**Background**
We supply motion units to machine builders, who bolt them into handling, assembly and packaging machines behind the machine's own guard. They need a ready-to-fit belt-driven linear actuator module for heavy parts on short strokes. It must run from the servo size they already stock.

**Goals**
- Carry 85 kg over a 550 mm stroke, lying level.
- Reach 2 m/s. Repeat fully loaded moves at 3 m/s² within the motor's continuous rating.
- Return to a position within ±0.05 mm.
- Accept a load whose centre of gravity lies up to 200 mm above the load face and 150 mm to one side.
- Signal home and both ends of the stroke. Survive an overrun at the 250 mm/s setting speed.
- Let belts be tensioned and replaced with the module still bolted to the machine.

**Constraints**
- Volume: 800 a year.
- Machine bed: 220 mm wide, with M8 fixings in two rows 182 mm apart at 200 mm pitch. The module's foot may not be wider than the bed.
- Load plate: M8 screws in two rows 211 mm apart, 55 and 105 mm each side of the middle, with an 8 mm dowel in the middle of each row.
- Envelope with motor, switches and plugs: 1,300 mm long and 270 mm wide. Load face at most 145 mm above the bed, and no part of the module above that height.
- Mass with motor: at most 30 kg, for a two-person lift.
- Motor: 750 W, 220 V servo giving 2.39 N m rated and 7.16 N m peak at 3,000 rpm. It has an 80 mm square flange, 70 mm pilot, four screws on a 90 mm circle and a plain shaft 19 mm in diameter and 35 mm long. Its drive stands in the builder's cabinet.
- Ordinary indoor air. Dust and chips falling from above must not land on the guides.
- Every lead must unplug at the module.

The designer's answer:

**What 85 kg asks of a 750 W motor**

The carriage will weigh about 5 kg, and the rotating parts act like roughly another 5 kg. At 3 m/s² that is 95 × 3 = 285 N, or some 310 N with friction.

A 20-tooth pulley at 5 mm pitch moves the belt 100 mm a turn. Driven directly, it gives 2.39 × 2π / 0.1 = 150 N, half of what is needed. A 3:1 reduction gives enough force but only 1.67 m/s. At 2.5:1 the motor gives 375 N rated, about 1,100 N peak, and exactly 2 m/s at 3,000 rpm.

The stroke sets another limit. Reaching 2 m/s and stopping within 550 mm takes 4 / 0.55 = 7.3 m/s², or about 720 N. That is within peak thrust but not continuous. Such a stroke lasts 0.55 s and can repeat about every 2 s: (720/375)² × 0.55.

**Where the motor goes**

A motor stacked above the drive shaft would reach 60 + 105 + 40 = 205 mm, over the 145 mm limit. A motor on the end of the shaft would start 49 mm from the middle plane and stick out 120 mm, before any gearbox. That breaks the width limit.

So the motor lies crosswise behind the pulley box, level with the drive shaft. A short toothed belt on 20 and 50 teeth joins them at 104.8 mm centres. This costs length, which the brief allows.

**Getting the load out of a covered channel**

A slot along the top would need a moving sealing strip. Instead a fixed 2 mm arched cover closes the top, and two carriage wings rise through side slots. The cover's edge lies 95 mm from the middle and the rails end at 81.5 mm, so falling chips miss them. The slots stay open to sideways dust and to fingers, so the module relies on the machine's guard.

The wings run 2 mm above the side walls and 3 mm outside the cover. Their tops form the load face at 130 mm.

**Two rails for an off-centre load**

A single central rail would occupy the belt's space and take the whole roll moment on its blocks. I use two size 25 rails 140 mm apart, with two blocks each, 126 mm apart.

At 3 m/s² the worst block carries 208 N of weight, 447 N from the 150 mm side offset and 258 N from pitching, so about 0.9 kN, plus 150 N sideways from yaw. A peak-thrust stop raises that to about 1.7 kN down and 0.6 kN sideways.

Both rails lie against milled shoulders. Only the near blocks touch a locating rib in the carriage. The far ones have 0.3 mm of relief, so they settle on their own rail before they are screwed tight.

**Holding and tensioning the main belt**

The belt is 30 mm wide polyurethane with steel cords. Its ends lie in ten grooves each of an aluminium anchor under the carriage, clamped from above through bays in the carriage roof.

At home, about 100 mm of belt on one side works against 1,600 mm on the other, so the short run takes over nine tenths of the thrust. I therefore tension each run to 1,100 N. The short run then stays taut at peak, and the tight one stays below 2,200 N against 2,800 N allowed.

The idler sits in a fork that slides 3 mm each way on two base ribs. Two M6 screws at shaft height draw it back, four M5 lock it, and two M8 screws back it against blows.

The tension pulls the end plates together by an estimated 0.5 mm at the cover, so the cover's idler-end holes are slots.

**Shafts and bearings**

At peak thrust the main belt loads the drive shaft with about 2,100 + 1,000 = 3,100 N. The short belt pulls the other way with up to 450 N, 39.5 mm outside the near bearing. With 82 mm between bearing centres, the far 6203 bearing takes 1,550 + 450 × 39.5 / 82 = 1,770 N, against a static rating near 4.7 kN. That bends the turned C45 shaft with 1,770 × 41 mm = 73 N m, or about 80 MPa at its 21 mm middle. The pulley's knurled press fit notches it there, so its fatigue strength has still to be worked out. The idler carries up to 3,100 N, with the carriage at the idler end, and uses the same bearings.

**The short belt and the motor shaft**

The motor plate slides on two dowels. A jack screw sets 190 N a run, which puts 370 N on the motor shaft. I expect the motor to allow 392 N, only 6% more, so its maker must confirm that before release.

At peak torque the belt pulls 7.16 / 0.0159 = 450 N. The slack run then goes empty, and the shaft briefly carries more than 392 N. More tension would make the standing load worse. So the builder must limit the drive to 5.5 N m, for stops too, and cap the end speeds to suit the longer stop. That keeps 190 − 5.5 / (2 × 0.0159) = 17 N in the slack run and leaves about 860 N of thrust, above the 720 N needed. The shafts, main belt and blocks stay reckoned at the full 1,100 N, which a replacement drive gives until its limit is set. I will still check for tooth jump, with a run-in belt, because losing a tenth of the tension empties the slack run. If it jumps, the torque limit must come down: 4.6 N m leaves 45 N there and still gives 720 N before belt losses. The belt itself allows 700 N.

**Running off the end**

Slotted optical switches mark home and both limits. A limit trips 3 mm beyond the stroke, leaving 12 mm to the buffers at the drive end and 17 mm at the idler end. From 250 mm/s the drive brakes in about 3.5 mm, which leaves at least 8.5 mm, or 34 ms, for switch and drive to react.

If it does not, polyurethane pads take ½ × 95 × 0.25² = 3.0 J, plus 0.9 J for each millimetre they give if the motor still pushes at 860 N. At 2 m/s the energy is 190 J, which they cannot take. The controller must therefore cap speed near the ends, since a full-speed stop at 860 N needs about 220 mm. A power cut leaves only the drive's dynamic brake: its stopping distance must be worked out and the cap set to suit.

**Making 800 a year**

Base and cover each use about 740 m of profile a year, enough for their own dies in 6063. The carriage and hollow pulley box are extruded too. Milling the box from solid would cut away over half the block. Machining is then limited to mating faces, ends, openings and holes.

A steel base of this section would weigh about 20 kg against 6.7 kg, and would break the mass limit.

End plates, fork, anchor, clamps, housing and motor plate are milled from 6061. Pulleys are cut from toothed bar, with turned flanges staked on where needed. The end cap is moulded ABS, and the buffers and rail stops are moulded polyurethane. The reduction cover, flag and plug bracket are laser-cut, bent stainless sheet. The box lids are clear acrylic.

Rails, blocks, bearings, belts, servo, switches and plugs are bought.

**Leads**

No lead moves. Three sensor leads run along the far wall under five clamps. They and the two motor leads end in five keyed plugs on one bracket beside the pulley box.

**Building and servicing**

Rails and blocks go on first, then the carriage with its anchor, the drive head, and the idler fork. The main belt is laid in, clamped and tensioned.

The motor plate and motor follow. The short belt hangs on the motor pulley and the unflanged large pulley slides into its loop. All four plate screws stay snug during jacking, because the belt pulls 25.5 mm outboard of the jack screw and would tilt a loose plate. Switches, cover and cap close the job.

Belt work needs no access from below. The load plate must come off first, because it traps the cover.

**Check against the brief**

- Stroke 550 mm: met, with 585 mm between buffers.
- 85 kg at 3 m/s²: met, 310 N needed and 375 N rated before belt losses.
- 2 m/s: met at rated motor speed. Over the full stroke it needs about 720 N and pauses.
- ±0.05 mm: to be tested. Both belts lie outside the encoder's loop.
- Off-centre load: to be confirmed against the block supplier's ratings, at 1.7 kN down and 0.6 kN sideways on one block.
- Home and end signals: met, three switches.
- Overrun at 250 mm/s: to be tested, 3.0 J plus 0.9 J a millimetre with the motor still pushing.
- Belt service in place: met, with the load removed.
- Bed and load-plate patterns: met, with M8 holes 182 mm apart at 200 mm pitch below, and M8 threads 211 mm apart at 55 and 105 mm with 8 mm dowel holes above. The foot is 220 mm wide.
- Envelope: met at up to 1,143 mm long, with the motor plate slid fully back, and 239 mm wide over the switches, with the load face at 130 mm.
- Mass: budget 23.7 kg. My piece-by-piece estimate is 26.5 kg. Both are under 30 kg, to be weighed.
- Motor interface: met, with a 70 mm pilot bore, four M6 threads on a 90 mm circle and a 19 mm clamp hub.
- Falling chips: met from above. The sides are open.
- Unpluggable leads: met, five plugs.
- 800 a year: not shown yet. The processes suit it, but machining times are still to be reckoned.

design.py (build123d, millimetres) builds the pieces and their assembly, and ends with product, the parts list, where each made piece names the folder of its shop programs. Its other words: bodies: what moves as one, the first standing still; joins: how the copies of a body hold; joints: a tree, each at 0 in the pose drawn; flexible: thin and springy; stops: copies that meet at the end of a range; couples: gears, screws, belts and cables; cables: drawn only; order: each copy with the way it comes from, and how far; show: about six seconds of the product at work; stands: false if it is held, hung or bolted down; mounted: what a wall, door or bench holds; in_place: wound, tied or threaded where it sits; carries: the load of its use; yearly: how many are made in a year; spec: the ratings, loads, sizes and flows of such a product; drives: what moves each axis; tools: tool points with their payload. Part 1 of 2:

FILE: design.py
"""Belt-driven linear module, 220 wide, 550 stroke, with a 750 W servo lying level behind the pulley box.

x runs along the base from its idler end, y = 0 is the middle plane, z = 0 the underside.
Sections across the module are lists of (y, z) corners of the +y half, with a radius as third number.
"""

import math
from collections import namedtuple

from build123d import *


# ---------------------------------------------------------------- layout
STROKE = 550
HOME_X = 780  # middle of the carriage at home
AXIS_Z = 60  # idler, drive shaft and motor
IDLER_X = 54
STOCK = 0.5  # left on the profiles where they are milled
LEAD_IN = 0.5

# ---------------------------------------------------------------- ball guides, size 25 low profile (rail 23 x 18)
RAIL_W, RAIL_H, RAIL_L = 23, 18, 884
RAIL_Y, RAIL_X, SEAT_Z = 70, 35, 32
RAIL_PITCH, RAIL_END, RAIL_SCREWS, RAIL_SINK = 60, 35, 15, 9
RAIL_HALF = [(0, 0), (11.5, 0), (11.5, 5.5), (9.5, 7.5), (9.5, 10.5), (11.5, 12.5), (11.5, 16.2), (9.7, RAIL_H), (0, RAIL_H)]
BLOCK_W, BLOCK_H, BLOCK_L, BLOCK_STEEL, BLOCK_FOOT = 48, 33, 82.6, 59, 7
BLOCK_HOLES, BLOCK_THREAD, BLOCK_X, NIPPLE_Z = 35, 9, 63, 25
BLOCK_TOP = SEAT_Z + BLOCK_H
RAIL_HOLE_X = [RAIL_END + k * RAIL_PITCH for k in range(RAIL_SCREWS)]

# ---------------------------------------------------------------- base
BASE_L, BASE_W, WALL_Y, WALL_Z, STEP_Z, LINE_Z = 920, 220, 109, 69, 22, 35.5
RIB_Y, RIB_W, RIB_Z = 27, 10, 14  # carry the idler fork
FLOOR_Z, RELIEF_Z, PAD_Z, GUTTER_Z = 4, 1, 21, 11  # floor, its relief, underside of the rail pad, bolt gutter
PED_IN, PED_OUT, WEB, SHOULDER_Z = 56, 82.5, 3, 34.5  # hollow pedestal under each rail
Slot = namedtuple("Slot", "z face mouth lip width depth")
SENSOR_SLOT = Slot(54, WALL_Y, 3.4, 1.5, 5.8, 4.6)  # for M3 nuts
FOOT_SLOT = Slot(13, BASE_W / 2, 4.4, 1.8, 7.4, 5.4)  # for M4 nuts
WALL_PORT, FOOT_PORT = (102, 62), (78.5, 8)  # M4 in the ends
PLATE_PORTS, PLATE_DOWEL = [(RIB_Y, 8), (61.5, 26.5)], (77, 26.5)  # M5 in the ends
NOTCH_Y, NOTCH_R = 73, 4.2  # takes the idler end plate
MOUNT_Y, MOUNT_X, MOUNT_PITCH, MOUNT_COUNT, MOUNT_PAIR = 91, 50, 200, 5, 20  # the gutter takes M8 screws with ISO 7089 washers
FIXTURE_X, FIXTURE_PITCH = 100, 190  # holes through both ribs bolt the base to its milling fixture
MOUNT_DOWEL, MOUNT_DOWEL_X, MOUNT_SLOT_X, MOUNT_SLOT_L = 8, 800, 150, 10

# ---------------------------------------------------------------- cover, cap and end plates
COVER_L, COVER_T, CROWN_Z, CREASE = 931, 2, 116.5, (60, 113)
COVER_EDGE, COVER_LIP = (93, 102), (95, 95)
COVER_SCREW_Y, COVER_SCREW_END, COVER_PAD_Z, COVER_PAD_W, COVER_SEAT_Z = 40, 6, 109.5, 13, 112.8
COVER_SLOT = 1  # the belt's pull draws the end plates together, so the holes at the idler end are slots that run inward
CAP_T, CAP_WALL, CAP_DRAFT, CAP_EDGE, CAP_SINK = 6, 2.5, 1.5, 1.2, 3
CAP_Y, CAP_SHOULDER, CAP_RISE = 108.5, (93.5, 103), 1.2  # the cap stands this much proud of the cover
CAP_PANEL_W, CAP_PANEL_H, CAP_PANEL_R, CAP_GROOVE = 61, 19, 9, 1  # a groove outlines the small panel
CAP_STEP = 0.3  # a fine ledge carries the base's step across the cap's face
CAP_RIB, CAP_RIB_Y, CAP_RIB_Z, CAP_NOTCH = 1.4, (-48, 0, 48), (36, 78), 5
CAP_BOSS, CAP_BOSS_R = 12, 5  # round the screws
IDLER_PLATE_T, END_PLATE_T, END_PLATE_LIP, PLATE_FOOT = 12, 14, 2.7, 1.5
IDLER_PLATE_Y, IDLER_PLATE_CHAMFER = NOTCH_Y - 0.1, 2.6
WINDOW_W, WINDOW_H, WINDOW_R = 36, 44, 5.5  # the belt's way into the pulley box
WALL_SEAT_W = 12  # the seats of the two wall screws run out through the plate's sides
BUFFER_T, BUFFER_W, BUFFER_H, BUFFER_Y, PAD_FLOOR = 10, 16, 62, 41, 4
BUFFER_SCREWS = -24, -13  # from the pad's middle; both lie below the carriage, which strikes the upper half
STOP_L, STOP_W, STOP_H, STOP_X = 14, 22.6, 16, RAIL_X - 7.2  # keeps the blocks on their rail
PAD_WALL = 2.8
PAD_DRAFT = 0.05  # across both sides, a mm of height

# ---------------------------------------------------------------- carriage
CARRIAGE_L, WING_IN, WING_OUT, WING_TOP, WING_FOOT = 230, 98, 113, 130, 71
DECK_Z, ROOF_Z, TUNNEL_Z, TUNNEL_Y, DATUM_Z = 83, 93, 85, 28, 61
DATUM_RELIEF = 0.3  # the near blocks lie against their rib, the far ones are free of theirs
WING_Y, WING_HOLE_X = (WING_IN + WING_OUT) / 2, (-105, -55, 55, 105)
POCKET_L, POCKET_DEPTH, POCKET_TOP, POCKET_R, FLAG_PITCH, FLAG_Z = 50, 4.5, 86, 3.5, 22, 79
# Each end of the belt is laid from above on the toothed anchor, through a bay in the carriage's roof that also locates its clamp.
BAY_X, BAY_R = 47, 6.5
ANCHOR_L, ANCHOR_W, ANCHOR_FLOOR, ANCHOR_SCREW_X, ANCHOR_ROW = 220, 52, 8, 38, 21
CLAMP_L, CLAMP_W, CLAMP_T, CLAMP_PITCH = 55, 2 * TUNNEL_Y - 0.4, 8, 36
CLAMP_X, RIB_END = (ANCHOR_L - CLAMP_L) / 2, ANCHOR_L / 2 - CLAMP_L - 0.2  # the clamps stop at the anchor's two ribs
GRIP_TEETH, GRIP_GROOVE, GRIP_DEPTH = 10, 3, 2.2

# ---------------------------------------------------------------- belts and pulleys
# All four pulleys are cut from toothed bar with the round H5M groove of ISO 13050 (HTD 5M):
# outside diameter, the groove's depth, the flat and the radius of its floor, flank angle and tip radius.
Teeth = namedtuple("Teeth", "count od depth flat root flank tip")
SMALL_TEETH = Teeth(20, 30.69, 2.01, 0.64, 1.27, 6, 0.51)  # main pulleys, 100 mm a turn, and motor pulley
LARGE_TEETH = Teeth(50, 78.44, 2.05, 0.16, 1.44, 2, 0.49)  # 50 / 20 = 2.5
BELT_PITCH, BELT_T, MAIN_BELT_W, SHORT_BELT_W, SHORT_BELT_Y = 5, 1.7, 30, 25, -80.5
MAIN_FACE, SHORT_FACE = MAIN_BELT_W + 2, SHORT_BELT_W + 2  # widths of the pulleys' teeth
CHANNEL_W, CHANNEL_DEPTH = MAIN_BELT_W + 1, BELT_T - 0.2  # the clamps squeeze the belt's back before they seat
BELT_Z = AXIS_Z + SMALL_TEETH.od / 2  # toothed side of the upper run
BEARING_BORE, BEARING_OD, BEARING_W, BEARING_RING, BEARING_LIP = 17, 40, 12, 24.4, 34  # 6203
JOURNAL_D, SHOULDER_D, STUB_D, STUB_END = 17.01, 24, 15.99, 81.5  # bearing seat m5, large pulley's seat h6
MAIN_BORE, MAIN_PRESS, KNURL_L = 21, 0.04, 10  # the main pulleys are pressed over a straight knurl against the shaft's shoulder
UNDERCUT_W, UNDERCUT_DEPTH = 2, 0.25
FLANGE_D, FLANGE_T, FLANGE_BORE, FLANGE_PRESS, STAKE = 38, 2, 26, 0.06, 0.45  # STAKE: the lip that is rolled over each flange
# The motor pulley goes on until the floor of its bore meets the shaft's end. A collar clamps its slit hub: some 25 N m against 7.2 at peak.
HUB_D, HUB_L, SLIT_W, SLIT_L, VENT_D = 25, 14, 2.5, 11, 12
COLLAR_D, COLLAR_W, COLLAR_SLIT, COLLAR_SCREW_X, COLLAR_SEAT = 45, 10, 1.5, 17.5, 5
LARGE_BORE, LARGE_RECESS_D, LARGE_WEB = 16, 64, 15
LARGE_HUB, LARGE_NOSE, LARGE_NOSE_L = 32, 23.6, 3  # the nose bears on the inner ring only
Key = namedtuple("Key", "w length seat hub")  # DIN 6885 A; radii of the seat's floor and the hub's keyway
DRIVE_KEY, DRIVE_KEY_Z = Key(5, 25, 5, 10.3), 65

# ---------------------------------------------------------------- idler fork
FORK_BACK, FORK_NOSE, FORK_W, FORK_TOP, FORK_CHEEK = 36, 31, 98, 91, 16
FORK_WALL, FORK_FLOOR, FORK_R, FORK_TONGUE, TONGUE_W = 9, 7, 8.5, 2, 43.4
FORK_SCREW_X, FORK_TRAVEL, TENSION_Y = (-18, 21), 3, 14
BACKSTOP, BACKSTOP_L = (BUFFER_Y, 21), 16  # (y, z) of two M8 screws that back the fork, and so its buffers, against the end plate
IDLER_SPAN = FORK_W / 2 - FORK_CHEEK  # middle to bearing
CLIP_GROOVE, CLIP_GROOVE_W, CLIP_T = 42.5, 1.85, 1.75  # DIN 472, bore 40
CLIP_Y = IDLER_SPAN + BEARING_W + 0.15  # with the groove's own play the idler floats 0.25

# ---------------------------------------------------------------- drive head
BOX_L, BOX_W, BOX_H, BOX_WALL, BOX_R, LID_T, LID_R, LID_SCREW = 100, 98, 84, 12, 3, 3, 1, 43
BOX_SCREW, SIDE_SCREW, DRIVE_SPAN = (28, 33), (34, 29), 35  # (y, z), (x, z), middle to bearing
SPIGOT_D, SPIGOT_PLAY, HOUSING_L, HOUSING_H, HOUSING_T, HOUSING_R, END_PLAY = 58, 0.05, 84, 72, 8, 4, 0.25
HEAD_H, HEAD_FRONT, HEAD_L, MOTOR_PLATE_T = 90, 46, 196, 12
CENTRES, PLATE_TRAVEL, SHAFT_WINDOW, SLOT_SINK = 104.8, 3, 36, 6.5  # a 390-5M belt sets the centres
PLATE_SCREWS = [(x, side * z) for x, z in ((-34, 33), (44, 20)) for side in (-1, 1)]  # a key reaches them past the large pulley and its belt
JACK_Z, JACK_L = 90, 16  # an M6 screw in the end plate pushes the motor plate back to tension the short belt
ACCESS_W, ACCESS_DEPTH = 6, 5.5  # the hex key's way through the motor plate to the collar's screw
GUARD_DEPTH, GUARD_T, BEND_R, GUARD_GAP, GUARD_RELIEF, STANDOFF_Z = 39.5, 1.5, 1.5, 0.2, 0.5, 39
MOTOR_SQUARE, MOTOR_FLAT, MOTOR_FLANGE, MOTOR_BODY, ENCODER_D, MOTOR_L = 80, 50, 8, 100, 74, 120
MOTOR_PILOT, MOTOR_PCD, MOTOR_SHAFT, MOTOR_SHAFT_L = 70, 90, 19, 35  # standard face of a 750 W servo
OUTLET_L = 24
POWER_OUTLET, ENCODER_OUTLET = 78, 110  # from the flange, on the underside
END_PLATE_BACK = BASE_L + END_PLATE_T
DRIVE_X = END_PLATE_BACK + BOX_L / 2
MOTOR_X = DRIVE_X + CENTRES
HEAD_MID = HEAD_L / 2 - HEAD_FRONT  # drive shaft to the middle of plate and cover

# ---------------------------------------------------------------- switches on the far side
FLAG_L, FLAG_T, FLAG_TOP, FLAG_SHELF, FLAG_TIP, FLAG_Y = 40, 1.5, 85, 71, 60, 119
SENSOR_PITCH, SENSOR_TAB, SENSOR_LEAD, LIMIT_OVER = 19, 4, 14, 3
SENSOR_X = [HOME_X - STROKE - FLAG_L / 2 - LIMIT_OVER, HOME_X - FLAG_L / 2, HOME_X + FLAG_L / 2 + LIMIT_OVER]  # limit, home, limit

# ---------------------------------------------------------------- leads and their plugs, on the far side
LEAD_D, LANE_Y, LANE_Z = 3, WALL_Y + 1.55, (24, 27.1, 30.2)  # the three sensor leads run side by side along the wall
SADDLE_X, SADDLE_W, SADDLE_FOOT = [250 + 160 * k for k in range(5)], 12, 3.2
SHELF_L, SHELF_Y, SHELF_Z, SHELF_T, SHELF_FOOT = 66, (62, 124), 56, 1.5, 34  # bracket on the back of the drive end plate
SHELF_SCREWS = [(y, 43) for y in (78, 100)]
Plug = namedtuple("Plug", "d flats back barrel poles at")  # round panel plugs with a thread of 1 mm pitch; at: (x, y) from the end plate's back
SENSOR_PLUG = Plug(8, 10, 12, 12, 3, [(x, 116) for x in (52, 34, 16)])  # M8, IEC 61076-2-104
ENCODER_PLUG = Plug(12, 15, 16, 14, 8, [(24, 93)])  # M12, IEC 61076-2-101
POWER_PLUG = Plug(17, 21, 16, 16, 4, [(51, 77)])  # M17
PLUG_FLANGE, PLUG_NUT, PLUG_PLAY = 2, 2.5, 0.3

TRAVEL_MIN = IDLER_X + FORK_NOSE + BUFFER_T - (HOME_X - CARRIAGE_L / 2)
TRAVEL_MAX = BASE_L - BUFFER_T - (HOME_X + CARRIAGE_L / 2)

# ---------------------------------------------------------------- holes
PITCH = {3: 0.5, 4: 0.7, 5: 0.8, 6: 1, 8: 1.25}
CORE = {3: 2.5, 4: 3.3, 5: 4.2, 6: 5, 8: 6.8}
CLEAR = {3: 3.4, 4: 4.5, 5: 5.5, 6: 6.6, 8: 9}
SINK = {4: (8, 4.5), 5: (9.5, 5.5), 6: (11, 6.5)}  # counterbores for ISO 4762
DOWEL, DOWEL_L, DRILL_POINT, MOUTH = 5, 16, 118, 0.3
DOWEL_TIGHT, DOWEL_FREE, DOWEL_SLOT_L = 4.98, 5.03, 7  # an m6 dowel is pressed into one piece and slips into the other
UP, DOWN, NEAR, FAR, FRONT, BACK = (0, 0, 1), (0, 0, -1), (0, -1, 0), (0, 1, 0), (-1, 0, 0), (1, 0, 0)
SIDES = (-1, 1)
ON_FLOOR, HANGING = (Align.CENTER, Align.CENTER, Align.MIN), (Align.CENTER, Align.CENTER, Align.MAX)
Holes = namedtuple("Holes", "kind at face d depth pilot pilot_depth sink", defaults=(0, 0, None))


def tapped(size, depth, face, at, through=False):
    """Threads to depth; a blind one is drilled three pitches deeper."""
    return Holes("tap", at, face, size, depth, CORE[size], 0 if through else depth + 3 * PITCH[size])


def reamed(d, depth, face, at, through=False):
    """Reamed holes with a lead-in."""
    return Holes("ream", at, face, d, depth, round(d - 0.2, 1), 0 if through else depth + 1)


def drilled(d, depth, face, at, sink=None):
    """Through holes; sink is a counterbore's (diameter, depth)."""
    return Holes("drill", at, face, d, depth, sink=sink)


def both(points):
    """Each (x, y, z) on both sides of the middle plane."""
    return [(x, side * y, z) for x, y, z in points for side in SIDES]


def four(a, b):
    return [(i * a, j * b) for i in SIDES for j in SIDES]


def hole_shape(row):
    r = row.d / 2
    if row.sink:
        side = [(row.sink[0] / 2, 0), (row.sink[0] / 2, -row.sink[1]), (r, -row.sink[1])]
    else:
        side = [(r + MOUTH, 0), (r, -MOUTH)] if row.kind == "ream" else [(r, 0)]
    side.append((r, -row.depth))
    if row.pilot_depth:
        p = row.pilot / 2
        side += [(p, -row.depth), (p, -row.pilot_depth), (0, -row.pilot_depth - p / math.tan(math.radians(DRILL_POINT / 2)))]
    else:
        side.append((0, -row.depth))
    with BuildPart() as shape:
        revolve(Plane.XZ * outline([(0, 0), *side]), Axis.Z)
    return shape.part


def drill(rows):
    """Cuts rows of holes into the part being built."""
    for row in rows:
        shape = hole_shape(row)
        with Locations(*[Plane(point, z_dir=row.face) for point in row.at]):
            add(shape, mode=Mode.SUBTRACT)


BASE_HOLES = {
    "rail screws": tapped(6, SEAT_Z - PAD_Z, UP, both([(RAIL_X + x, RAIL_Y, SEAT_Z) for x in RAIL_HOLE_X]), through=True),
    "stop screws": tapped(4, SEAT_Z - PAD_Z, UP, both([(STOP_X, RAIL_Y, SEAT_Z)]), through=True),
    "fork screws": tapped(5, RIB_Z - RELIEF_Z, UP, both([(IDLER_X + x, RIB_Y, RIB_Z) for x in FORK_SCREW_X]), through=True),
    "fixture holes": drilled(CLEAR[5], RIB_Z - RELIEF_Z, UP, both([(FIXTURE_X + k * FIXTURE_PITCH, RIB_Y, RIB_Z) for k in range(MOUNT_COUNT)])),
    "mounting holes": drilled(CLEAR[8], GUTTER_Z, DOWN, both([(MOUNT_X + k * MOUNT_PITCH, MOUNT_Y, 0) for k in range(MOUNT_COUNT)])),
    "mounting threads": tapped(8, GUTTER_Z, DOWN, both([(MOUNT_X + MOUNT_PAIR + k * MOUNT_PITCH, MOUNT_Y, 0) for k in range(MOUNT_COUNT)]), through=True),
    "mounting dowel": reamed(MOUNT_DOWEL, GUTTER_Z, DOWN, [(MOUNT_DOWEL_X, -MOUNT_Y, 0)], through=True),
    "cap screws": tapped(4, 11, FRONT, both([(0, *WALL_PORT), (0, *FOOT_PORT)])),
    "idler plate screws": tapped(5, 12, FRONT, both([(IDLER_PLATE_T, *p) for p in PLATE_PORTS])),
    "end plate screws": tapped(5, 13.5, BACK, both([(BASE_L, *p) for p in PLATE_PORTS])),
    "wall screws": tapped(4, 12.5, BACK, both([(BASE_L, *WALL_PORT)])),
    "end plate dowels": reamed(DOWEL_TIGHT, 9.4, BACK, both([(BASE_L, *PLATE_DOWEL)]))._replace(pilot_depth=9.5),
}
COVER_HOLES = {
    "cover screws": drilled(CLEAR[5], CROWN_Z - COVER_PAD_Z, UP, both([(x, COVER_SCREW_Y, CROWN_Z) for x in (COVER_SCREW_END, COVER_L - COVER_SCREW_END)]), (10.2, CROWN_Z - COVER_SEAT_Z)),
}
COVER_SLOTS = [(COVER_SCREW_END + COVER_SLOT / 2, side * COVER_SCREW_Y) for side in SIDES]
ANCHOR_SCREWS = four(ANCHOR_SCREW_X, ANCHOR_ROW)
CLAMP_SCREWS = [(side * CLAMP_X + x, y) for side in SIDES for x, y in four(CLAMP_PITCH / 2, ANCHOR_ROW)]
CARRIAGE_HOLES = {
    "block screws": drilled(CLEAR[6], DECK_Z - BLOCK_TOP, UP, [(x + i, y + j, DECK_Z) for x, y in four(BLOCK_X, RAIL_Y) for i, j in four(BLOCK_HOLES / 2, BLOCK_HOLES / 2)], SINK[6]),
    "anchor screws": drilled(CLEAR[5], ROOF_Z - TUNNEL_Z, DOWN, [(x, y, TUNNEL_Z) for x, y in ANCHOR_SCREWS]),
    "anchor dowels": reamed(DOWEL_TIGHT, ROOF_Z - TUNNEL_Z, DOWN, both([(0, ANCHOR_ROW, TUNNEL_Z)]), through=True),
    "load threads": tapped(8, 20, UP, both([(x, WING_Y, WING_TOP) for x in WING_HOLE_X])),
    "load dowels": reamed(8, 15, UP, both([(0, WING_Y, WING_TOP)])),
    "near flag threads": tapped(3, 6.5, NEAR, [(side * FLAG_PITCH / 2, POCKET_DEPTH - WING_OUT, FLAG_Z) for side in SIDES]),
    "far flag threads": tapped(3, 6.5, FAR, [(side * FLAG_PITCH / 2, WING_OUT - POCKET_DEPTH, FLAG_Z) for side in SIDES]),
}
ANCHOR_T = TUNNEL_Z - BELT_Z
ANCHOR_HOLES = {
    "anchor screws": tapped(5, 10, UP, [(x, y, ANCHOR_T) for x, y in ANCHOR_SCREWS]),
    "clamp screws": tapped(5, ANCHOR_FLOOR, UP, [(x, y, 0) for x, y in CLAMP_SCREWS], through=True),
    "dowels": reamed(DOWEL_FREE, 10, UP, both([(0, ANCHOR_ROW, ANCHOR_T)])),
}
CLAMP_HOLES = {"clamp screws": drilled(CLEAR[5], CLAMP_T, UP, [(x, y, CLAMP_T) for x, y in four(CLAMP_PITCH / 2, ANCHOR_ROW)])}
IDLER_PLATE_HOLES = {
    "base screws": drilled(CLEAR[5], IDLER_PLATE_T, FRONT, both([(0, *p) for p in PLATE_PORTS]), SINK[5]),
    "tension screws": drilled(CLEAR[6], IDLER_PLATE_T, FRONT, both([(0, TENSION_Y, AXIS_Z)]), SINK[6]),
    "backstop screws": tapped(8, IDLER_PLATE_T, FRONT, both([(0, *BACKSTOP)]), through=True),
    "cover screws": tapped(5, 11, UP, both([(COVER_SCREW_END, COVER_SCREW_Y, COVER_PAD_Z)])),
}
END_PLATE_HOLES = {
    "base screws": drilled(CLEAR[5], END_PLATE_T, BACK, both([(END_PLATE_T, *p) for p in PLATE_PORTS]), SINK[5]),
    "wall screws": drilled(CLEAR[4], END_PLATE_T - SINK[4][1], BACK, both([(END_PLATE_T - SINK[4][1], *WALL_PORT)])),
    "bracket screws": tapped(4, 8, BACK, [(END_PLATE_T, *p) for p in SHELF_SCREWS]),
    "jack screw": tapped(6, END_PLATE_T, FRONT, [(0, -(BOX_W + MOTOR_PLATE_T) / 2, JACK_Z)], through=True),
    "box screws": drilled(CLEAR[6], END_PLATE_T, FRONT, [(0, y, AXIS_Z + z) for y, z in four(*BOX_SCREW)], SINK[6]),
    "buffer screws": tapped(4, END_PLATE_T, FRONT, both([(0, BUFFER_Y, AXIS_Z + z) for z in BUFFER_SCREWS]), through=True),
    "base dowel": reamed(DOWEL_FREE, END_PLATE_T, FRONT, [(0, -PLATE_DOWEL[0], PLATE_DOWEL[1])], through=True),
    "box dowels": reamed(DOWEL_FREE, END_PLATE_T, BACK, both([(END_PLATE_T, BOX_SCREW[0], AXIS_Z)]), through=True),
    "cover screws": tapped(5, 11, UP, both([(COVER_L - COVER_SCREW_END - BASE_L, COVER_SCREW_Y, COVER_PAD_Z)])),
}
FORK_HOLES = {
    "tension screws": tapped(6, FORK_WALL, FRONT, both([(-FORK_BACK, TENSION_Y, AXIS_Z)]), through=True),
    "buffer screws": tapped(4, 10, BACK, both([(FORK_NOSE, BUFFER_Y, AXIS_Z + z) for z in BUFFER_SCREWS])),
}
BOX_HOLES = {
    "end plate screws": tapped(6, BOX_WALL, FRONT, [(-BOX_L / 2, y, z) for y, z in four(*BOX_SCREW)], through=True),
    "end plate dowels": reamed(DOWEL_TIGHT, 8.5, FRONT, both([(-BOX_L / 2, BOX_SCREW[0], 0)])),
    "front plate screws": tapped(5, BOX_WALL + 0.5, NEAR, [(x, -BOX_W / 2, z) for x, z in PLATE_SCREWS[:2]], through=True),
    "rear plate screws": tapped(5, BOX_WALL, NEAR, [(x, -BOX_W / 2, z) for x, z in PLATE_SCREWS[2:]]),
    "motor plate dowels": reamed(DOWEL_TIGHT, 8.5, NEAR, [(side * SIDE_SCREW[0], -BOX_W / 2, 0) for side in SIDES]),
    "housing screws": tapped(5, BOX_WALL + 0.5, FAR, [(x, BOX_W / 2, z) for x, z in four(*SIDE_SCREW)], through=True),
    "upper lid screws": tapped(3, 6.5, UP, [(x, y, BOX_H / 2) for x, y in four(LID_SCREW, LID_SCREW)]),
    "lower lid screws": tapped(3, 6.5, DOWN, [(x, y, -BOX_H / 2) for x, y in four(LID_SCREW, LID_SCREW)]),
}
HOUSING_HOLES = {"screws": drilled(CLEAR[5], HOUSING_T, DOWN, [(x, y, -HOUSING_T) for x, y in four(*SIDE_SCREW)], SINK[5])}
GUARD_HOLES = {"screws": drilled(CLEAR[3], GUARD_T, DOWN, [(0, side * STANDOFF_Z, 0) for side in SIDES])}
BRACKET_HOLES = {
    "screws": drilled(CLEAR[4], SHELF_T, BACK, [(SHELF_T, *p) for p in SHELF_SCREWS]),
    **{f"M{plug.d} plugs": drilled(plug.d + PLUG_PLAY, SHELF_T, UP, [(*p, SHELF_Z) for p in plug.at]) for plug in (SENSOR_PLUG, ENCODER_PLUG, POWER_PLUG)},
}
MOTOR_HOLES = four(*[MOTOR_PCD / 2 * math.cos(math.radians(45))] * 2)
MOTOR_PLATE_HOLES = {
    "motor screws": tapped(6, MOTOR_PLATE_T, DOWN, [(CENTRES + x, y, 0) for x, y in MOTOR_HOLES], through=True),
    "standoffs": tapped(3, 8, UP, [(HEAD_MID, side * STANDOFF_Z, MOTOR_PLATE_T) for side in SIDES]),
}


# ---------------------------------------------------------------- outlines
def outline(corners):
    """A closed sketch through (u, v) corners; a third number rounds that corner."""
    with BuildSketch() as sketch:
        with BuildLine():
            Polyline(*[c[:2] for c in corners], close=True)
        make_face()
        for radius in sorted({c[2] for c in corners if len(c) > 2}):
            spots = [Vector(c[:2]) for c in corners if c[2:] == (radius,)]
            fillet([v for v in sketch.vertices() if any((Vector(v) - s).length < 1e-6 for s in spots)], radius)
    return sketch.sketch


def whole(half):
    """The corners of a symmetric section, from those of its +y half."""
    right = [c for c in half if c[0] > 0]
    return right + [(-c[0], *c[1:]) for c in reversed(right)]


def arched(half, crown):
    """A symmetric section whose two last corners are joined by an arc through the crown."""
    y, z = half[-1][:2]
    with BuildSketch() as sketch:
        add(outline(whole(half)))
        with BuildLine():
            ThreePointArc((-y, z), (0, crown), (y, z))
            Line((y, z), (-y, z))
        make_face()
    return sketch.sketch


def t_slot(s):
    inner, floor = s.face - s.lip, s.face - s.depth
    low = [(s.face, s.z - s.mouth / 2, 0.4), (inner, s.z - s.mouth / 2), (inner, s.z - s.width / 2), (floor, s.z - s.width / 2, 0.4)]
    return low + [(c[0], 2 * s.z - c[1], *c[2:]) for c in reversed(low)]


def base_section(stock=0):
    """The base's profile; with stock, as it leaves the die."""
    datum = RAIL_Y - RAIL_W / 2 + stock
    rib_in, rib_out = RIB_Y - RIB_W / 2, RIB_Y + RIB_W / 2
    half = [
        (PED_IN - 2, RELIEF_Z), (PED_IN - 1, -stock), (BASE_W / 2, -stock), *t_slot(FOOT_SLOT), (BASE_W / 2, STEP_Z), (WALL_Y, STEP_Z + 0.7),
        (WALL_Y, LINE_Z - 0.4), (WALL_Y - 0.3, LINE_Z), (WALL_Y, LINE_Z + 0.4), *t_slot(SENSOR_SLOT), (WALL_Y, WALL_Z, 1),
        (105.5, WALL_Z, 1), (98, 64.5, 1), (98, 58.5, 1), (102, 56, 1), (102, 49.5, 1), (106.2, 47, 2), (106.2, 21, 2), (102, 18.5, 1),
        (102, GUTTER_Z, 1), (PED_OUT, GUTTER_Z, 0.4), (PED_OUT, SEAT_Z + stock), (datum, SEAT_Z + stock), (datum, SHOULDER_Z), (PED_IN, SHOULDER_Z, 1),
        (PED_IN, FLOOR_Z, 2), (rib_out, FLOOR_Z, 2), (rib_out, RIB_Z, 0.4), (rib_in, RIB_Z, 0.4), (rib_in, FLOOR_Z, 2),
    ]
    boss = FOOT_PORT[0] - 4.5, FOOT_PORT[1] + 4.5
    void = [(PED_IN + WEB, WEB, 1), (boss[0], WEB, 1), (*boss, 2), (PED_OUT - WEB, boss[1], 1), (PED_OUT - WEB, PAD_Z, 1), (PED_IN + WEB, PAD_Z, 1)]
    with BuildSketch() as section:
        add(outline(whole(half)))
        for side in SIDES:
            add(outline([(side * y, z, r) for y, z, r in void][::side]), mode=Mode.SUBTRACT)
    return section.sketch


def cover_section():
    (edge_y, edge_z), (lip_y, lip_z) = COVER_EDGE, COVER_LIP
    outer = arched([(lip_y, lip_z), (edge_y, edge_z, 3), CREASE], CROWN_Z)
    inner = arched([(lip_y - COVER_T, lip_z), (edge_y - 1.7, edge_z - 1.6, 1), (CREASE[0] - 0.4, CREASE[1] - COVER_T)], CROWN_Z - COVER_T)
    with BuildSketch() as section:
        add(outer)
        add(inner, mode=Mode.SUBTRACT)
        with Locations(*[(side * COVER_SCREW_Y, COVER_PAD_Z) for side in SIDES]):  # ribs under the screws
            RectangleRounded(COVER_PAD_W, 4.6, 0.5, align=(Align.CENTER, Align.MIN))
    return section.sketch


def carriage_section(stock=0):
    """The carriage's profile; with stock, as it leaves the die."""
    datum, seat = RAIL_Y - BLOCK_W / 2 + stock, BLOCK_TOP - stock
    return outline(whole([
        (TUNNEL_Y, TUNNEL_Z - stock), (TUNNEL_Y, 78, 2), (39, 72, 2), (39, DATUM_Z, 1), (datum, DATUM_Z), (datum, seat), (95 - stock, seat),
        (101, WING_FOOT, 1), (WING_OUT, WING_FOOT), (WING_OUT, WING_TOP + stock), (WING_IN, WING_TOP + stock), (WING_IN, DECK_Z, 2), (44, DECK_Z, 2), (32, ROOF_Z, 2),
    ]))


def box_section(stock=0):
    """The pulley box's profile; with stock on its front and sides, as it leaves the die."""
    with BuildSketch() as section:
        with Locations((-stock / 2, 0)):
            Rectangle(BOX_L + stock, BOX_W + 2 * stock)
        RectangleRounded(BOX_L - 2 * BOX_WALL, BOX_W - 2 * BOX_WALL, BOX_R, mode=Mode.SUBTRACT)
    return section.sketch


def cap_outline(inset=0):
    half = [(CAP_Y - inset, inset, 1.5), (CAP_Y - inset, WALL_Z - 0.2 * inset, 6), (CAP_SHOULDER[0] - 0.8 * inset, CAP_SHOULDER[1] - 0.8 * inset, 2), (CREASE[0] - 0.2 * inset, CREASE[1] + CAP_RISE - inset)]
    return arched(half, CROWN_Z + CAP_RISE - inset)


def end_plate_outline():
    return arched([(WALL_Y, PLATE_FOOT), (WALL_Y, WALL_Z), CAP_SHOULDER, CREASE], CROWN_Z)


def end_plate_ledge():
    """The part of the drive end plate that lies under the cover."""
    z = COVER_LIP[1] - 2
    y = WALL_Y + (CAP_SHOULDER[0] - WALL_Y) * (z - WALL_Z) / (CAP_SHOULDER[1] - WALL_Z)
    return [(WALL_Y, PLATE_FOOT), (WALL_Y, WALL_Z), (y, z), (90, z, 5.5), (86, 100.5), (57, COVER_PAD_Z)]


def idler_plate_outline():
    post = COVER_SCREW_Y + 9, COVER_SCREW_Y - 9
    return outline(whole([(IDLER_PLATE_Y, PLATE_FOOT), (IDLER_PLATE_Y, SHOULDER_Z), (post[0], 50, 10), (post[0], COVER_PAD_Z), (post[1], COVER_PAD_Z), (post[1], 72, 10)]))


def toothed(teeth):
    """The section of a pulley bar: round grooves between lands with rounded edges."""
    r, lean = teeth.od / 2, math.radians(teeth.flank)
    foot = teeth.flat / 2 + teeth.root * math.tan(math.pi / 4 - lean / 2)
    mouth = foot + teeth.depth * math.tan(lean)
    groove = outline([(r - teeth.depth, -foot, teeth.root), (r, -mouth), (r + 1, 0), (r, mouth), (r - teeth.depth, foot, teeth.root)])
    with BuildSketch() as section:
        Circle(r)
        with PolarLocations(0, teeth.count):
            add(groove, mode=Mode.SUBTRACT)
        fillet([v for v in section.vertices() if Vector(v).length > r - 0.01], teeth.tip)
    return section.sketch


def belt_loop(r1, r2, centres):
    """All that lies inside a band round two wheels on the u axis."""
    lean = math.asin((r1 - r2) / centres)
    a, b = [(x + r * math.sin(lean), r * math.cos(lean)) for x, r in ((0, r1), (centres, r2))]
    with BuildSketch() as loop:
        with BuildLine():
            ThreePointArc(a, (-r1, 0), (a[0], -a[1]))
            Line((a[0], -a[1]), (b[0], -b[1]))
            ThreePointArc((b[0], -b[1]), (centres + r2, 0), b)
            Line(b, a)
        make_face()
    return loop.sketch


def turned(profile):
    """A solid of revolution about z, from (r, z) corners."""
    with BuildPart() as piece:
        revolve(Plane.XZ * outline(profile), Axis.Z)
    return piece.part


def journal(span):
    """(r, z) from a bearing's shoulder outward: undercut, seat and lead-in."""
    r = JOURNAL_D / 2
    return [(r - UNDERCUT_DEPTH, span), (r - UNDERCUT_DEPTH, span + UNDERCUT_W), (r, span + UNDERCUT_W), (r, span + BEARING_W - 1), (r - LEAD_IN, span + BEARING_W - LEAD_IN)]


def shaft_profile(span, stub=False):
    """(r, z) of a shaft whose main pulley is pressed on from -z."""
    seat, guide, shoulder = (MAIN_BORE + MAIN_PRESS) / 2, MAIN_BORE / 2 - 0.05, SHOULDER_D / 2
    end, tip = journal(span), span + BEARING_W - LEAD_IN
    middle = [(guide - 0.2, -span), (guide, 0.2 - span), (guide, -MAIN_END - 1), (seat, -MAIN_END), (seat, MAIN_END), (shoulder, MAIN_END), (shoulder, span - MOUTH), (shoulder - MOUTH, span)]
    near = end[:-1] + [(STUB_D / 2, tip), (STUB_D / 2, STUB_END - LEAD_IN), (STUB_D / 2 - LEAD_IN, STUB_END), (0, STUB_END)] if stub else end + [(0, tip)]
    return [(0, -tip)] + downward(end) + middle + near


def downward(profile):
    """An (r, z) profile mirrored to the -z side, still in rising order."""
    return [(r, -z) for r, z in reversed(profile)]


def flange_seat(face, staked=False, hub=False):
    """(r, z) from a pulley's teeth outward: the seat of a flange, and the lip or the hub beyond it."""
    r, end = (FLANGE_BORE + FLANGE_PRESS) / 2, face / 2 + FLANGE_T
    seat = [(r, face / 2), (r, end - STAKE), (r + STAKE, end)] if staked else [(r, face / 2), (r, end)]
    if not hub:
        return seat + [(r - MOUTH - 2 * STAKE * staked, end + LEAD_IN)]
    return seat + [(HUB_D / 2 - MOUTH, end + STAKE)] * staked + [(HUB_D / 2, end + 1), (HUB_D / 2, HUB_END - MOUTH), (HUB_D / 2 - MOUTH, HUB_END)]


def bore_side(d, low, high):
    """(r, z) of a bore with a lead-in at both ends, from the top down."""
    return [(d / 2 + LEAD_IN, high), (d / 2, high - LEAD_IN), (d / 2, low + LEAD_IN), (d / 2 + LEAD_IN, low)]


FLANGE_PROFILE = [(FLANGE_D / 2 - 2.5, 0), (FLANGE_D / 2, 0.5), (FLANGE_D / 2, FLANGE_T - 0.2), (FLANGE_D / 2 - 0.2, FLANGE_T)]
MAIN_END, SHORT_END = (face / 2 + FLANGE_T + LEAD_IN for face in (MAIN_FACE, SHORT_FACE))  # middle of a flanged pulley to its end
HUB_END = SHORT_FACE / 2 + HUB_L
BORE_FLOOR = MOTOR_SHAFT_L + BOX_W / 2 + SHORT_BELT_Y  # middle of the motor pulley's teeth to the end of the motor's shaft
MOTOR_BORE = [(MOTOR_SHAFT / 2 + LEAD_IN, -HUB_END), (MOTOR_SHAFT / 2, LEAD_IN - HUB_END), (MOTOR_SHAFT / 2, BORE_FLOOR), (VENT_D / 2, BORE_FLOOR)]
LARGE_Z = -SHORT_BELT_Y - SHORT_FACE / 2  # middle of the drive shaft to the large pulley's teeth
LARGE_HUB_L = LARGE_Z - DRIVE_SPAN - BEARING_W
LARGE_PROFILE = [
    (LARGE_NOSE / 2, -LARGE_HUB_L), (LARGE_NOSE / 2, LARGE_NOSE_L - LARGE_HUB_L), (LARGE_HUB / 2 - LEAD_IN, LARGE_NOSE_L - LARGE_HUB_L), (LARGE_HUB / 2, LARGE_NOSE_L - LARGE_HUB_L + LEAD_IN),
    (LARGE_HUB / 2, 0),
]
LARGE_RECESS = [(LARGE_RECESS_D / 2 + LEAD_IN, SHORT_FACE), (LARGE_RECESS_D / 2, SHORT_FACE - LEAD_IN), (LARGE_RECESS_D / 2, LARGE_WEB)]
STUB_HOLES = {"end screw": tapped(6, 16, UP, [(0, 0, STUB_END)])}


# ---------------------------------------------------------------- made pieces
def make_base():
    with BuildPart() as base:
        extrude(Plane.YZ * base_section(), BASE_L, dir=BACK)
        with BuildSketch(Plane.XY.offset(-1)):
            RectangleRounded(2 * IDLER_PLATE_T, 2 * NOTCH_Y, NOTCH_R)
        extrude(amount=SHOULDER_Z + 2, mode=Mode.SUBTRACT)
        with BuildSketch():
            with Locations((MOUNT_SLOT_X, -MOUNT_Y)):
                SlotOverall(MOUNT_SLOT_L, MOUNT_DOWEL)
        extrude(amount=GUTTER_Z, mode=Mode.SUBTRACT)
        drill(BASE_HOLES.values())
    return base.part


def make_top_cover():
    row = COVER_HOLES["cover screws"]
    with BuildPart() as cover:
        extrude(Plane.YZ * cover_section(), COVER_L, dir=BACK)
        drill(COVER_HOLES.values())
        for width, depth in (row.sink, (row.d, row.depth)):
            with BuildSketch(Plane.XY.offset(CROWN_Z)):
                with Locations(*COVER_SLOTS):
                    SlotCenterToCenter(COVER_SLOT, width)
            extrude(amount=-depth, mode=Mode.SUBTRACT)
    return cover.part


def make_carriage():
    with BuildPart() as carriage:
        extrude(Plane.YZ * carriage_section(), CARRIAGE_L / 2, both=True)
        with BuildSketch(Plane.XZ.offset(WING_OUT), Plane.XZ.offset(POCKET_DEPTH - WING_OUT)):  # a seat for the flag in each wing
            with Locations((0, WING_FOOT)):
                RectangleRounded(POCKET_L, 2 * (POCKET_TOP - WING_FOOT), POCKET_R)
        extrude(amount=-POCKET_DEPTH, mode=Mode.SUBTRACT)
        with Locations((0, RAIL_Y - BLOCK_W / 2, BLOCK_TOP)):
            Box(CARRIAGE_L, 2 * DATUM_RELIEF, BLOCK_TOP - DATUM_Z, align=HANGING, mode=Mode.SUBTRACT)
        with BuildSketch(Plane.XY.offset(TUNNEL_Z)):  # the bays over the belt's ends
            with Locations(*[(side * CARRIAGE_L / 2, 0) for side in SIDES]):
                RectangleRounded(CARRIAGE_L - 2 * BAY_X, 2 * TUNNEL_Y, BAY_R)
        extrude(amount=ROOF_Z - TUNNEL_Z, mode=Mode.SUBTRACT)
        drill(CARRIAGE_HOLES.values())
    return carriage.part


GRIP_X = [CLAMP_X + (k - (GRIP_TEETH - 1) / 2) * BELT_PITCH for k in range(GRIP_TEETH)]


def make_belt_anchor():  # takes ten teeth of each end of the belt, and hangs under the carriage by two ribs
    with BuildPart() as groove:
        with Locations((0, 0, -GRIP_DEPTH)):
            Box(GRIP_GROOVE + 0.002, MAIN_BELT_W + GRIP_GROOVE, 2 * GRIP_DEPTH, align=ON_FLOOR)
        fillet(groove.edges().group_by(Axis.Z)[0] + groove.edges().filter_by(Axis.Z), GRIP_GROOVE / 2)
    with BuildPart() as anchor:
        Box(ANCHOR_L, ANCHOR_W, ANCHOR_FLOOR, align=HANGING)
        Box(2 * RIB_END, ANCHOR_W, ANCHOR_T, align=ON_FLOOR)
        Box(ANCHOR_L, CHANNEL_W, ANCHOR_T, align=ON_FLOOR, mode=Mode.SUBTRACT)
        with Locations(*[(side * x, 0) for side in SIDES for x in GRIP_X]):
            add(groove.part, mode=Mode.SUBTRACT)
        drill(ANCHOR_HOLES.values())
    return anchor.part


def make_belt_clamp():  # presses one end of the belt into the anchor's grooves
    with BuildPart() as clamp:
        Box(CLAMP_L, CLAMP_W, CLAMP_T, align=ON_FLOOR)
        chamfer(clamp.edges().filter_by(Axis.X).group_by(Axis.Z)[0], LEAD_IN)
        Box(CLAMP_L, CHANNEL_W, CHANNEL_DEPTH, align=ON_FLOOR, mode=Mode.SUBTRACT)
        drill(CLAMP_HOLES.values())
    return clamp.part


CAP_SCREWS = [(side * y, z) for y, z in (WALL_PORT, FOOT_PORT) for side in SIDES]


def cap_outside():
    """The end cap before it is cored out; its back lies on z = 0 and its face looks up."""
    with BuildPart() as cap:
        loft([cap_outline().face(), Pos(0, 0, CAP_T) * cap_outline(CAP_T * math.tan(math.radians(CAP_DRAFT))).face()])
        fillet(cap.edges().group_by(Axis.Z)[-1], CAP_EDGE)
        upper_face = outline([(STEP_Z, CAP_T), (STEP_Z + 1, CAP_T - CAP_STEP), (WING_TOP, CAP_T - CAP_STEP), (WING_TOP, CAP_T + 1), (STEP_Z, CAP_T + 1)])
        extrude(Plane.YZ * upper_face, BASE_W / 2, both=True, mode=Mode.SUBTRACT)
        with BuildSketch(Plane.XY.offset(CAP_T)):
            RectangleRounded(CAP_PANEL_W + CAP_GROOVE, 2 * CAP_PANEL_H + CAP_GROOVE, CAP_PANEL_R + CAP_GROOVE)
            RectangleRounded(CAP_PANEL_W - CAP_GROOVE, 2 * CAP_PANEL_H - CAP_GROOVE, CAP_PANEL_R, mode=Mode.SUBTRACT)
        extrude(amount=-CAP_GROOVE, mode=Mode.SUBTRACT)
        with Locations(*[(u, v, CAP_T) for u, v in CAP_SCREWS]):
            Cone(4, 4.1, CAP_SINK, align=HANGING, mode=Mode.SUBTRACT)
            Cylinder(CLEAR[4] / 2, CAP_T, align=HANGING, mode=Mode.SUBTRACT)
    return cap.part


def cap_hollow():
    """The cells between rim, ribs and screw bosses, and the notches at the ends of the T-slots."""
    with BuildPart() as hollow:
        with BuildSketch():
            add(cap_outline(CAP_WALL))
            for side in SIDES:
                with Locations((side * WALL_Y, WALL_PORT[1])):
                    RectangleRounded(2 * (WALL_Y - WALL_PORT[0]) + CAP_BOSS, CAP_BOSS, CAP_BOSS_R, mode=Mode.SUBTRACT)
                with Locations((side * FOOT_PORT[0], 0)):
                    RectangleRounded(CAP_BOSS, 2 * FOOT_PORT[1] + CAP_BOSS, CAP_BOSS_R, mode=Mode.SUBTRACT)
            with Locations(*[(y, 0) for y in CAP_RIB_Y]):
                Rectangle(CAP_RIB, 2 * WING_TOP, mode=Mode.SUBTRACT)
            with Locations(*[(0, z) for z in CAP_RIB_Z]):
                Rectangle(BASE_W, CAP_RIB, mode=Mode.SUBTRACT)
        extrude(amount=CAP_T - CAP_WALL, taper=CAP_DRAFT)
        fillet(hollow.edges().group_by(Axis.Z)[-1], CAP_WALL / 4)
        with Locations(*[(side * WALL_Y, slot.z) for side in SIDES for slot in (SENSOR_SLOT, FOOT_SLOT)]):
            Box(4 * CAP_WALL, CAP_NOTCH - 1, CAP_SINK, align=ON_FLOOR)
    return hollow.part


def make_end_cap():
    outside, hollow = cap_outside(), cap_hollow()
    with BuildPart() as cap:
        add(outside)
        add(hollow, mode=Mode.SUBTRACT)
    return cap.part


def make_idler_end_plate():  # carries the cover and the tension screws
    with BuildPart() as plate:
        extrude(Plane.YZ * idler_plate_outline(), IDLER_PLATE_T, dir=BACK)
        y, c = IDLER_PLATE_Y, IDLER_PLATE_CHAMFER
        for side in SIDES:
            extrude(outline([(IDLER_PLATE_T - c, side * y), (IDLER_PLATE_T, side * y), (IDLER_PLATE_T, side * (y - c))]), AXIS_Z, dir=UP, mode=Mode.SUBTRACT)
        drill(IDLER_PLATE_HOLES.values())
    return plate.part


def make_drive_end_plate():
    ledge = END_PLATE_T - END_PLATE_LIP
    with BuildPart() as plate:
        extrude(Plane.YZ * outline(whole(end_plate_ledge())), ledge, dir=BACK)
        extrude(Plane.YZ.offset(ledge) * end_plate_outline(), END_PLATE_LIP, dir=BACK)
        with BuildSketch(Plane.YZ):
            with Locations((0, AXIS_Z)):
                RectangleRounded(WINDOW_W, WINDOW_H, WINDOW_R)
            with Locations(PLATE_DOWEL):  # the far dowel only clocks the plate
                SlotOverall(DOWEL_SLOT_L, DOWEL_FREE)
        extrude(amount=END_PLATE_T, mode=Mode.SUBTRACT)
        with BuildSketch(Plane.YZ.offset(END_PLATE_T)):
            with Locations(*[(side * WALL_Y, WALL_PORT[1]) for side in SIDES]):
                SlotCenterToCenter(2 * (WALL_Y - WALL_PORT[0]), WALL_SEAT_W)
        extrude(amount=-SINK[4][1], mode=Mode.SUBTRACT)
        drill(END_PLATE_HOLES.values())
    return plate.part


def pad(width, length, height, screws):
    """A moulded pad with draft, before it is cored out; its M4 screws lie sunk."""
    with BuildPart() as block:
        for z, draft in ((0, 0), (height, PAD_DRAFT * height)):
            with BuildSketch(Plane.XY.offset(z)):
                RectangleRounded(width - draft, length - draft, 1.5)
        loft()
        with Locations(*[(0, y, height) for y in screws]):
            Cone(4.1, 4.1 + PAD_DRAFT * (height - PAD_FLOOR) / 2, height - PAD_FLOOR, align=HANGING, mode=Mode.SUBTRACT)
            Cylinder(CLEAR[4] / 2, height, align=HANGING, mode=Mode.SUBTRACT)
    return block.part


def make_buffer():
    return pad(BUFFER_W, BUFFER_H, BUFFER_T, BUFFER_SCREWS)


def stop_outside():
    return pad(STOP_L, STOP_W, STOP_H, [0])


def stop_hollow():
    """A cell on each side of the screw"""
    with BuildPart() as hollow:
        with BuildSketch():
            with GridLocations(0, STOP_W - 7.4, 1, 2):
                RectangleRounded(STOP_L - 2 * PAD_WALL, PAD_WALL, 1)
        extrude(amount=STOP_H - PAD_WALL, taper=1)
    return hollow.part


def make_rail_stop():
    outside, hollow = stop_outside(), stop_hollow()
    with BuildPart() as stop:
        add(outside)
        add(hollow, mode=Mode.SUBTRACT)
    return stop.part

def make_idler_fork():
    half, floor, clip, seat = FORK_W / 2, RIB_Z + FORK_FLOOR, CLIP_Y, IDLER_SPAN + BEARING_W
    bore = turned([
        (0, half), (BEARING_OD / 2 + LEAD_IN, half), (BEARING_OD / 2, half - LEAD_IN), (BEARING_OD / 2, clip + CLIP_GROOVE_W), (CLIP_GROOVE / 2, clip + CLIP_GROOVE_W),
        (CLIP_GROOVE / 2, clip), (BEARING_OD / 2, clip), (BEARING_OD / 2, -seat), (BEARING_LIP / 2, -seat), (BEARING_LIP / 2, -half), (0, -half),
    ])
    section = outline(whole([(TONGUE_W / 2, RIB_Z - FORK_TONGUE), (TONGUE_W / 2, RIB_Z), (half, RIB_Z), (half, FORK_TOP)]))
    with BuildPart() as fork:
        extrude(Plane.YZ.offset(-FORK_BACK) * section, FORK_BACK + FORK_NOSE, dir=BACK)
        with BuildSketch(Plane.XY.offset(floor)):
            with Locations((FORK_WALL - FORK_BACK, 0)):
                RectangleRounded(2 * FORK_BACK + FORK_NOSE, 2 * IDLER_SPAN, FORK_R, align=(Align.MIN, Align.CENTER))
        extrude(amount=FORK_TOP, mode=Mode.SUBTRACT)
        with BuildSketch(Plane.XY.offset(RIB_Z)):
            with Locations(*[(x, side * RIB_Y) for x in FORK_SCREW_X for side in SIDES]):
                SlotCenterToCenter(2 * FORK_TRAVEL, CLEAR[5])
        extrude(amount=FORK_FLOOR, mode=Mode.SUBTRACT)
        with Locations(Plane((0, 0, AXIS_Z), z_dir=NEAR)):
            add(bore, mode=Mode.SUBTRACT)
        drill(FORK_HOLES.values())
    return fork.part


def make_pulley_box():
    half, seat = BOX_W / 2, DRIVE_SPAN + BEARING_W
    inner = half - BOX_WALL
    bore = turned([
        (0, half), (SPIGOT_D / 2 + LEAD_IN, half), (SPIGOT_D / 2, half - LEAD_IN), (SPIGOT_D / 2, 0), (BEARING_OD / 2 + LEAD_IN, 0), (BEARING_OD / 2 + LEAD_IN, -inner),
        (BEARING_OD / 2, -inner - LEAD_IN), (BEARING_OD / 2, -seat), (BEARING_LIP / 2, -seat), (BEARING_LIP / 2, -half), (0, -half),
    ])
    with BuildPart() as box:
        extrude(box_section(), BOX_H / 2, both=True)
        with Locations(Plane((0, 0, 0), z_dir=FAR)):
            add(bore, mode=Mode.SUBTRACT)
        with BuildSketch(Plane.YZ.offset(-BOX_L / 2)):
            RectangleRounded(WINDOW_W, WINDOW_H, WINDOW_R)
        extrude(amount=BOX_WALL, mode=Mode.SUBTRACT)
        drill(BOX_HOLES.values())
    return box.part


def make_box_lid():
    with BuildPart() as lid:
        with BuildSketch():
            RectangleRounded(BOX_L, BOX_W, LID_R)
            with Locations(*four(LID_SCREW, LID_SCREW)):
                Circle(CLEAR[3] / 2, mode=Mode.SUBTRACT)
        extrude(amount=LID_T)
    return lid.part


SPIGOT_L = BOX_W / 2 - DRIVE_SPAN
HOUSING_SEAT = SPIGOT_L - BEARING_W - END_PLAY  # height of the bearing's shoulder


def make_bearing_housing():
    r = (SPIGOT_D - SPIGOT_PLAY) / 2
    spigot = turned([(0, 0), (r, 0), (r, SPIGOT_L - LEAD_IN), (r - LEAD_IN, SPIGOT_L), (0, SPIGOT_L)])
    seat = turned([(0, 0), (BEARING_LIP / 2, 0), (BEARING_LIP / 2, HOUSING_SEAT), (BEARING_OD / 2, HOUSING_SEAT), (BEARING_OD / 2, SPIGOT_L - LEAD_IN), (BEARING_OD / 2 + LEAD_IN, SPIGOT_L), (0, SPIGOT_L)])
    with BuildPart() as housing:
        with BuildSketch():
            RectangleRounded(HOUSING_L, HOUSING_H, HOUSING_R)
        extrude(amount=-HOUSING_T)
        add(spigot)
        add(seat, mode=Mode.SUBTRACT)
        drill(HOUSING_HOLES.values())
    return housing.part


PLATE_SLOT_W, GUIDE_SLOT_W = 11, DOWEL + 0.1


def make_motor_plate():
    pilot = turned([(0, 0), (MOTOR_PILOT / 2 + LEAD_IN, 0), (MOTOR_PILOT / 2, LEAD_IN), (MOTOR_PILOT / 2, MOTOR_PLATE_T), (0, MOTOR_PLATE_T)])
    with BuildPart() as plate:
        with Locations((HEAD_MID, 0)):
            Box(HEAD_L, HEAD_H, MOTOR_PLATE_T, align=ON_FLOOR)
        with Locations((CENTRES, 0)):
            add(pilot, mode=Mode.SUBTRACT)
        with BuildSketch():  # the plate slides on two dowels to tension the short belt
            SlotCenterToCenter(2 * PLATE_TRAVEL, SHAFT_WINDOW)
            with Locations(*PLATE_SCREWS):
                SlotCenterToCenter(2 * PLATE_TRAVEL, CLEAR[5])
            with Locations(*[(side * SIDE_SCREW[0], 0) for side in SIDES]):
                SlotCenterToCenter(2 * PLATE_TRAVEL, GUIDE_SLOT_W)
        extrude(amount=MOTOR_PLATE_T, mode=Mode.SUBTRACT)
        with BuildSketch(Plane.XY.offset(MOTOR_PLATE_T)):
            with Locations(*PLATE_SCREWS):
                SlotCenterToCenter(2 * PLATE_TRAVEL, PLATE_SLOT_W)
        extrude(amount=-SLOT_SINK, mode=Mode.SUBTRACT)
        with Locations((CENTRES + COLLAR_SCREW_X, 0, MOTOR_PLATE_T)):
            Box(ACCESS_W, HEAD_H / 2, ACCESS_DEPTH, align=(Align.CENTER, Align.MAX, Align.MAX), mode=Mode.SUBTRACT)
        drill(MOTOR_PLATE_HOLES.values())
    return plate.part


def make_reduction_cover():
    """A folded pan; its outer face lies on z = 0 and the long sides lap the short ones."""
    bend = BEND_R + GUARD_T
    with BuildPart() as cover:
        for plane, across, along, ear in ((Plane.YZ, HEAD_H, HEAD_L, bend), (Plane.XZ, HEAD_L, HEAD_H, BEND_R - GUARD_GAP)):
            u, inner = across / 2, across / 2 - GUARD_T
            channel = outline(whole([(u, 0, bend), (u, GUARD_DEPTH), (inner, GUARD_DEPTH), (inner, GUARD_T, BEND_R)]))
            extrude(plane * channel, along / 2 - bend, both=True)
            with BuildSketch(plane):
                with Locations(*[(side * (u - GUARD_T / 2), GUARD_DEPTH) for side in SIDES]):
                    Rectangle(GUARD_T, GUARD_DEPTH - bend - GUARD_RELIEF, align=(Align.CENTER, Align.MAX))
            extrude(amount=along / 2 - bend + ear, both=True)
        drill(GUARD_HOLES.values())
    return cover.part


def make_flag():
    back, bend = WING_OUT - POCKET_DEPTH, BEND_R + FLAG_T
    blade = FLAG_Y - FLAG_T / 2
    section = outline([
        (back, FLAG_TOP), (back, FLAG_SHELF, bend), (blade, FLAG_SHELF, BEND_R), (blade, FLAG_TIP),
        (blade + FLAG_T, FLAG_TIP), (blade + FLAG_T, FLAG_SHELF + FLAG_T, bend), (back + FLAG_T, FLAG_SHELF + FLAG_T, BEND_R), (back + FLAG_T, FLAG_TOP),
    ])
    with BuildPart() as flag:
        extrude(Plane.YZ * section, FLAG_L / 2, both=True)
        drill([drilled(CLEAR[3], FLAG_T, FAR, [(side * FLAG_PITCH / 2, back + FLAG_T, FLAG_Z) for side in SIDES])])
    return flag.part


def make_plug_bracket():
    section = outline([(0, SHELF_FOOT), (SHELF_T, SHELF_FOOT), (SHELF_T, SHELF_Z - SHELF_T, BEND_R), (SHELF_L, SHELF_Z - SHELF_T), (SHELF_L, SHELF_Z), (0, SHELF_Z, BEND_R + SHELF_T)])
    with BuildPart() as bracket:
        extrude(Plane.XZ.offset(-SHELF_Y[0]) * section, SHELF_Y[1] - SHELF_Y[0], dir=FAR)
        fillet(bracket.edges().filter_by(Axis.Z).group_by(Axis.X)[-1], 2 * BEND_R)
        drill(BRACKET_HOLES.values())
    return bracket.part


def make_idler_shaft():
    with BuildPart() as shaft:
        revolve(Plane.XZ * outline(shaft_profile(IDLER_SPAN)), Axis.Z)
    return shaft.part


def key_seat(key, z):
    return Plane((key.seat, 0, z), x_dir=UP, z_dir=BACK)


def make_drive_shaft():
    with BuildPart() as shaft:
        revolve(Plane.XZ * outline(shaft_profile(DRIVE_SPAN, stub=True)), Axis.Z)
        with BuildSketch(key_seat(DRIVE_KEY, DRIVE_KEY_Z)):
            SlotOverall(DRIVE_KEY.length, DRIVE_KEY.w)
        extrude(amount=DRIVE_KEY.w, mode=Mode.SUBTRACT)
        drill(STUB_HOLES.values())
    return shaft.part


def make_pulley_flange():
    with BuildPart() as flange:
        revolve(Plane.XZ * outline(FLANGE_PROFILE + bore_side(FLANGE_BORE, 0, FLANGE_T)), Axis.Z)
    return flange.part


def make_main_pulley(staked=True):
    seat = flange_seat(MAIN_FACE, staked)
    bore = turned([(0, MAIN_END), *bore_side(MAIN_BORE, -MAIN_END, MAIN_END), (0, -MAIN_END)])
    with BuildPart() as pulley:
        revolve(Plane.XZ * outline([(0, -MAIN_END), *downward(seat), *seat, (0, MAIN_END)]), Axis.Z)
        extrude(toothed(SMALL_TEETH), MAIN_FACE / 2, both=True)
        add(bore, mode=Mode.SUBTRACT)
    return pulley.part


def make_large_pulley():
    bore = turned([(0, SHORT_FACE), *LARGE_RECESS, *bore_side(LARGE_BORE, -LARGE_HUB_L, LARGE_WEB), (0, -LARGE_HUB_L)])
    with BuildPart() as pulley:
        revolve(Plane.XZ * outline([(0, -LARGE_HUB_L), *LARGE_PROFILE, (0, 0)]), Axis.Z)
        extrude(toothed(LARGE_TEETH), SHORT_FACE, dir=UP)
        add(bore, mode=Mode.SUBTRACT)
        Box(DRIVE_KEY.hub, DRIVE_KEY.w, 2 * SHORT_FACE, align=(Align.MIN, Align.CENTER, Align.CENTER), mode=Mode.SUBTRACT)
    return pulley.part


def make_motor_pulley(staked=True):
    bore = turned([(0, -HUB_END), *MOTOR_BORE, (VENT_D / 2, SHORT_END), (0, SHORT_END)])
    with BuildPart() as pulley:
        revolve(Plane.XZ * outline([(0, -HUB_END), *downward(flange_seat(SHORT_FACE, staked, hub=True)), *flange_seat(SHORT_FACE, staked), (0, SHORT_END)]), Axis.Z)
        extrude(toothed(SMALL_TEETH), SHORT_FACE / 2, both=True)
        add(bore, mode=Mode.SUBTRACT)
        with BuildSketch(Plane.XY.offset(-HUB_END)):
            Rectangle(FLANGE_D, SLIT_W)
            Rectangle(SLIT_W, FLANGE_D)
        extrude(amount=SLIT_L, mode=Mode.SUBTRACT)
    return pulley.part


# ---------------------------------------------------------------- bought pieces
BLOCK_THREADS = tapped(6, BLOCK_THREAD, UP, [(x, y, BLOCK_H) for x, y in four(BLOCK_HOLES / 2, BLOCK_HOLES / 2)], through=True)
NIPPLE_THREAD = tapped(6, 6, FRONT, [(-BLOCK_L / 2, 0, NIPPLE_Z)], through=True)
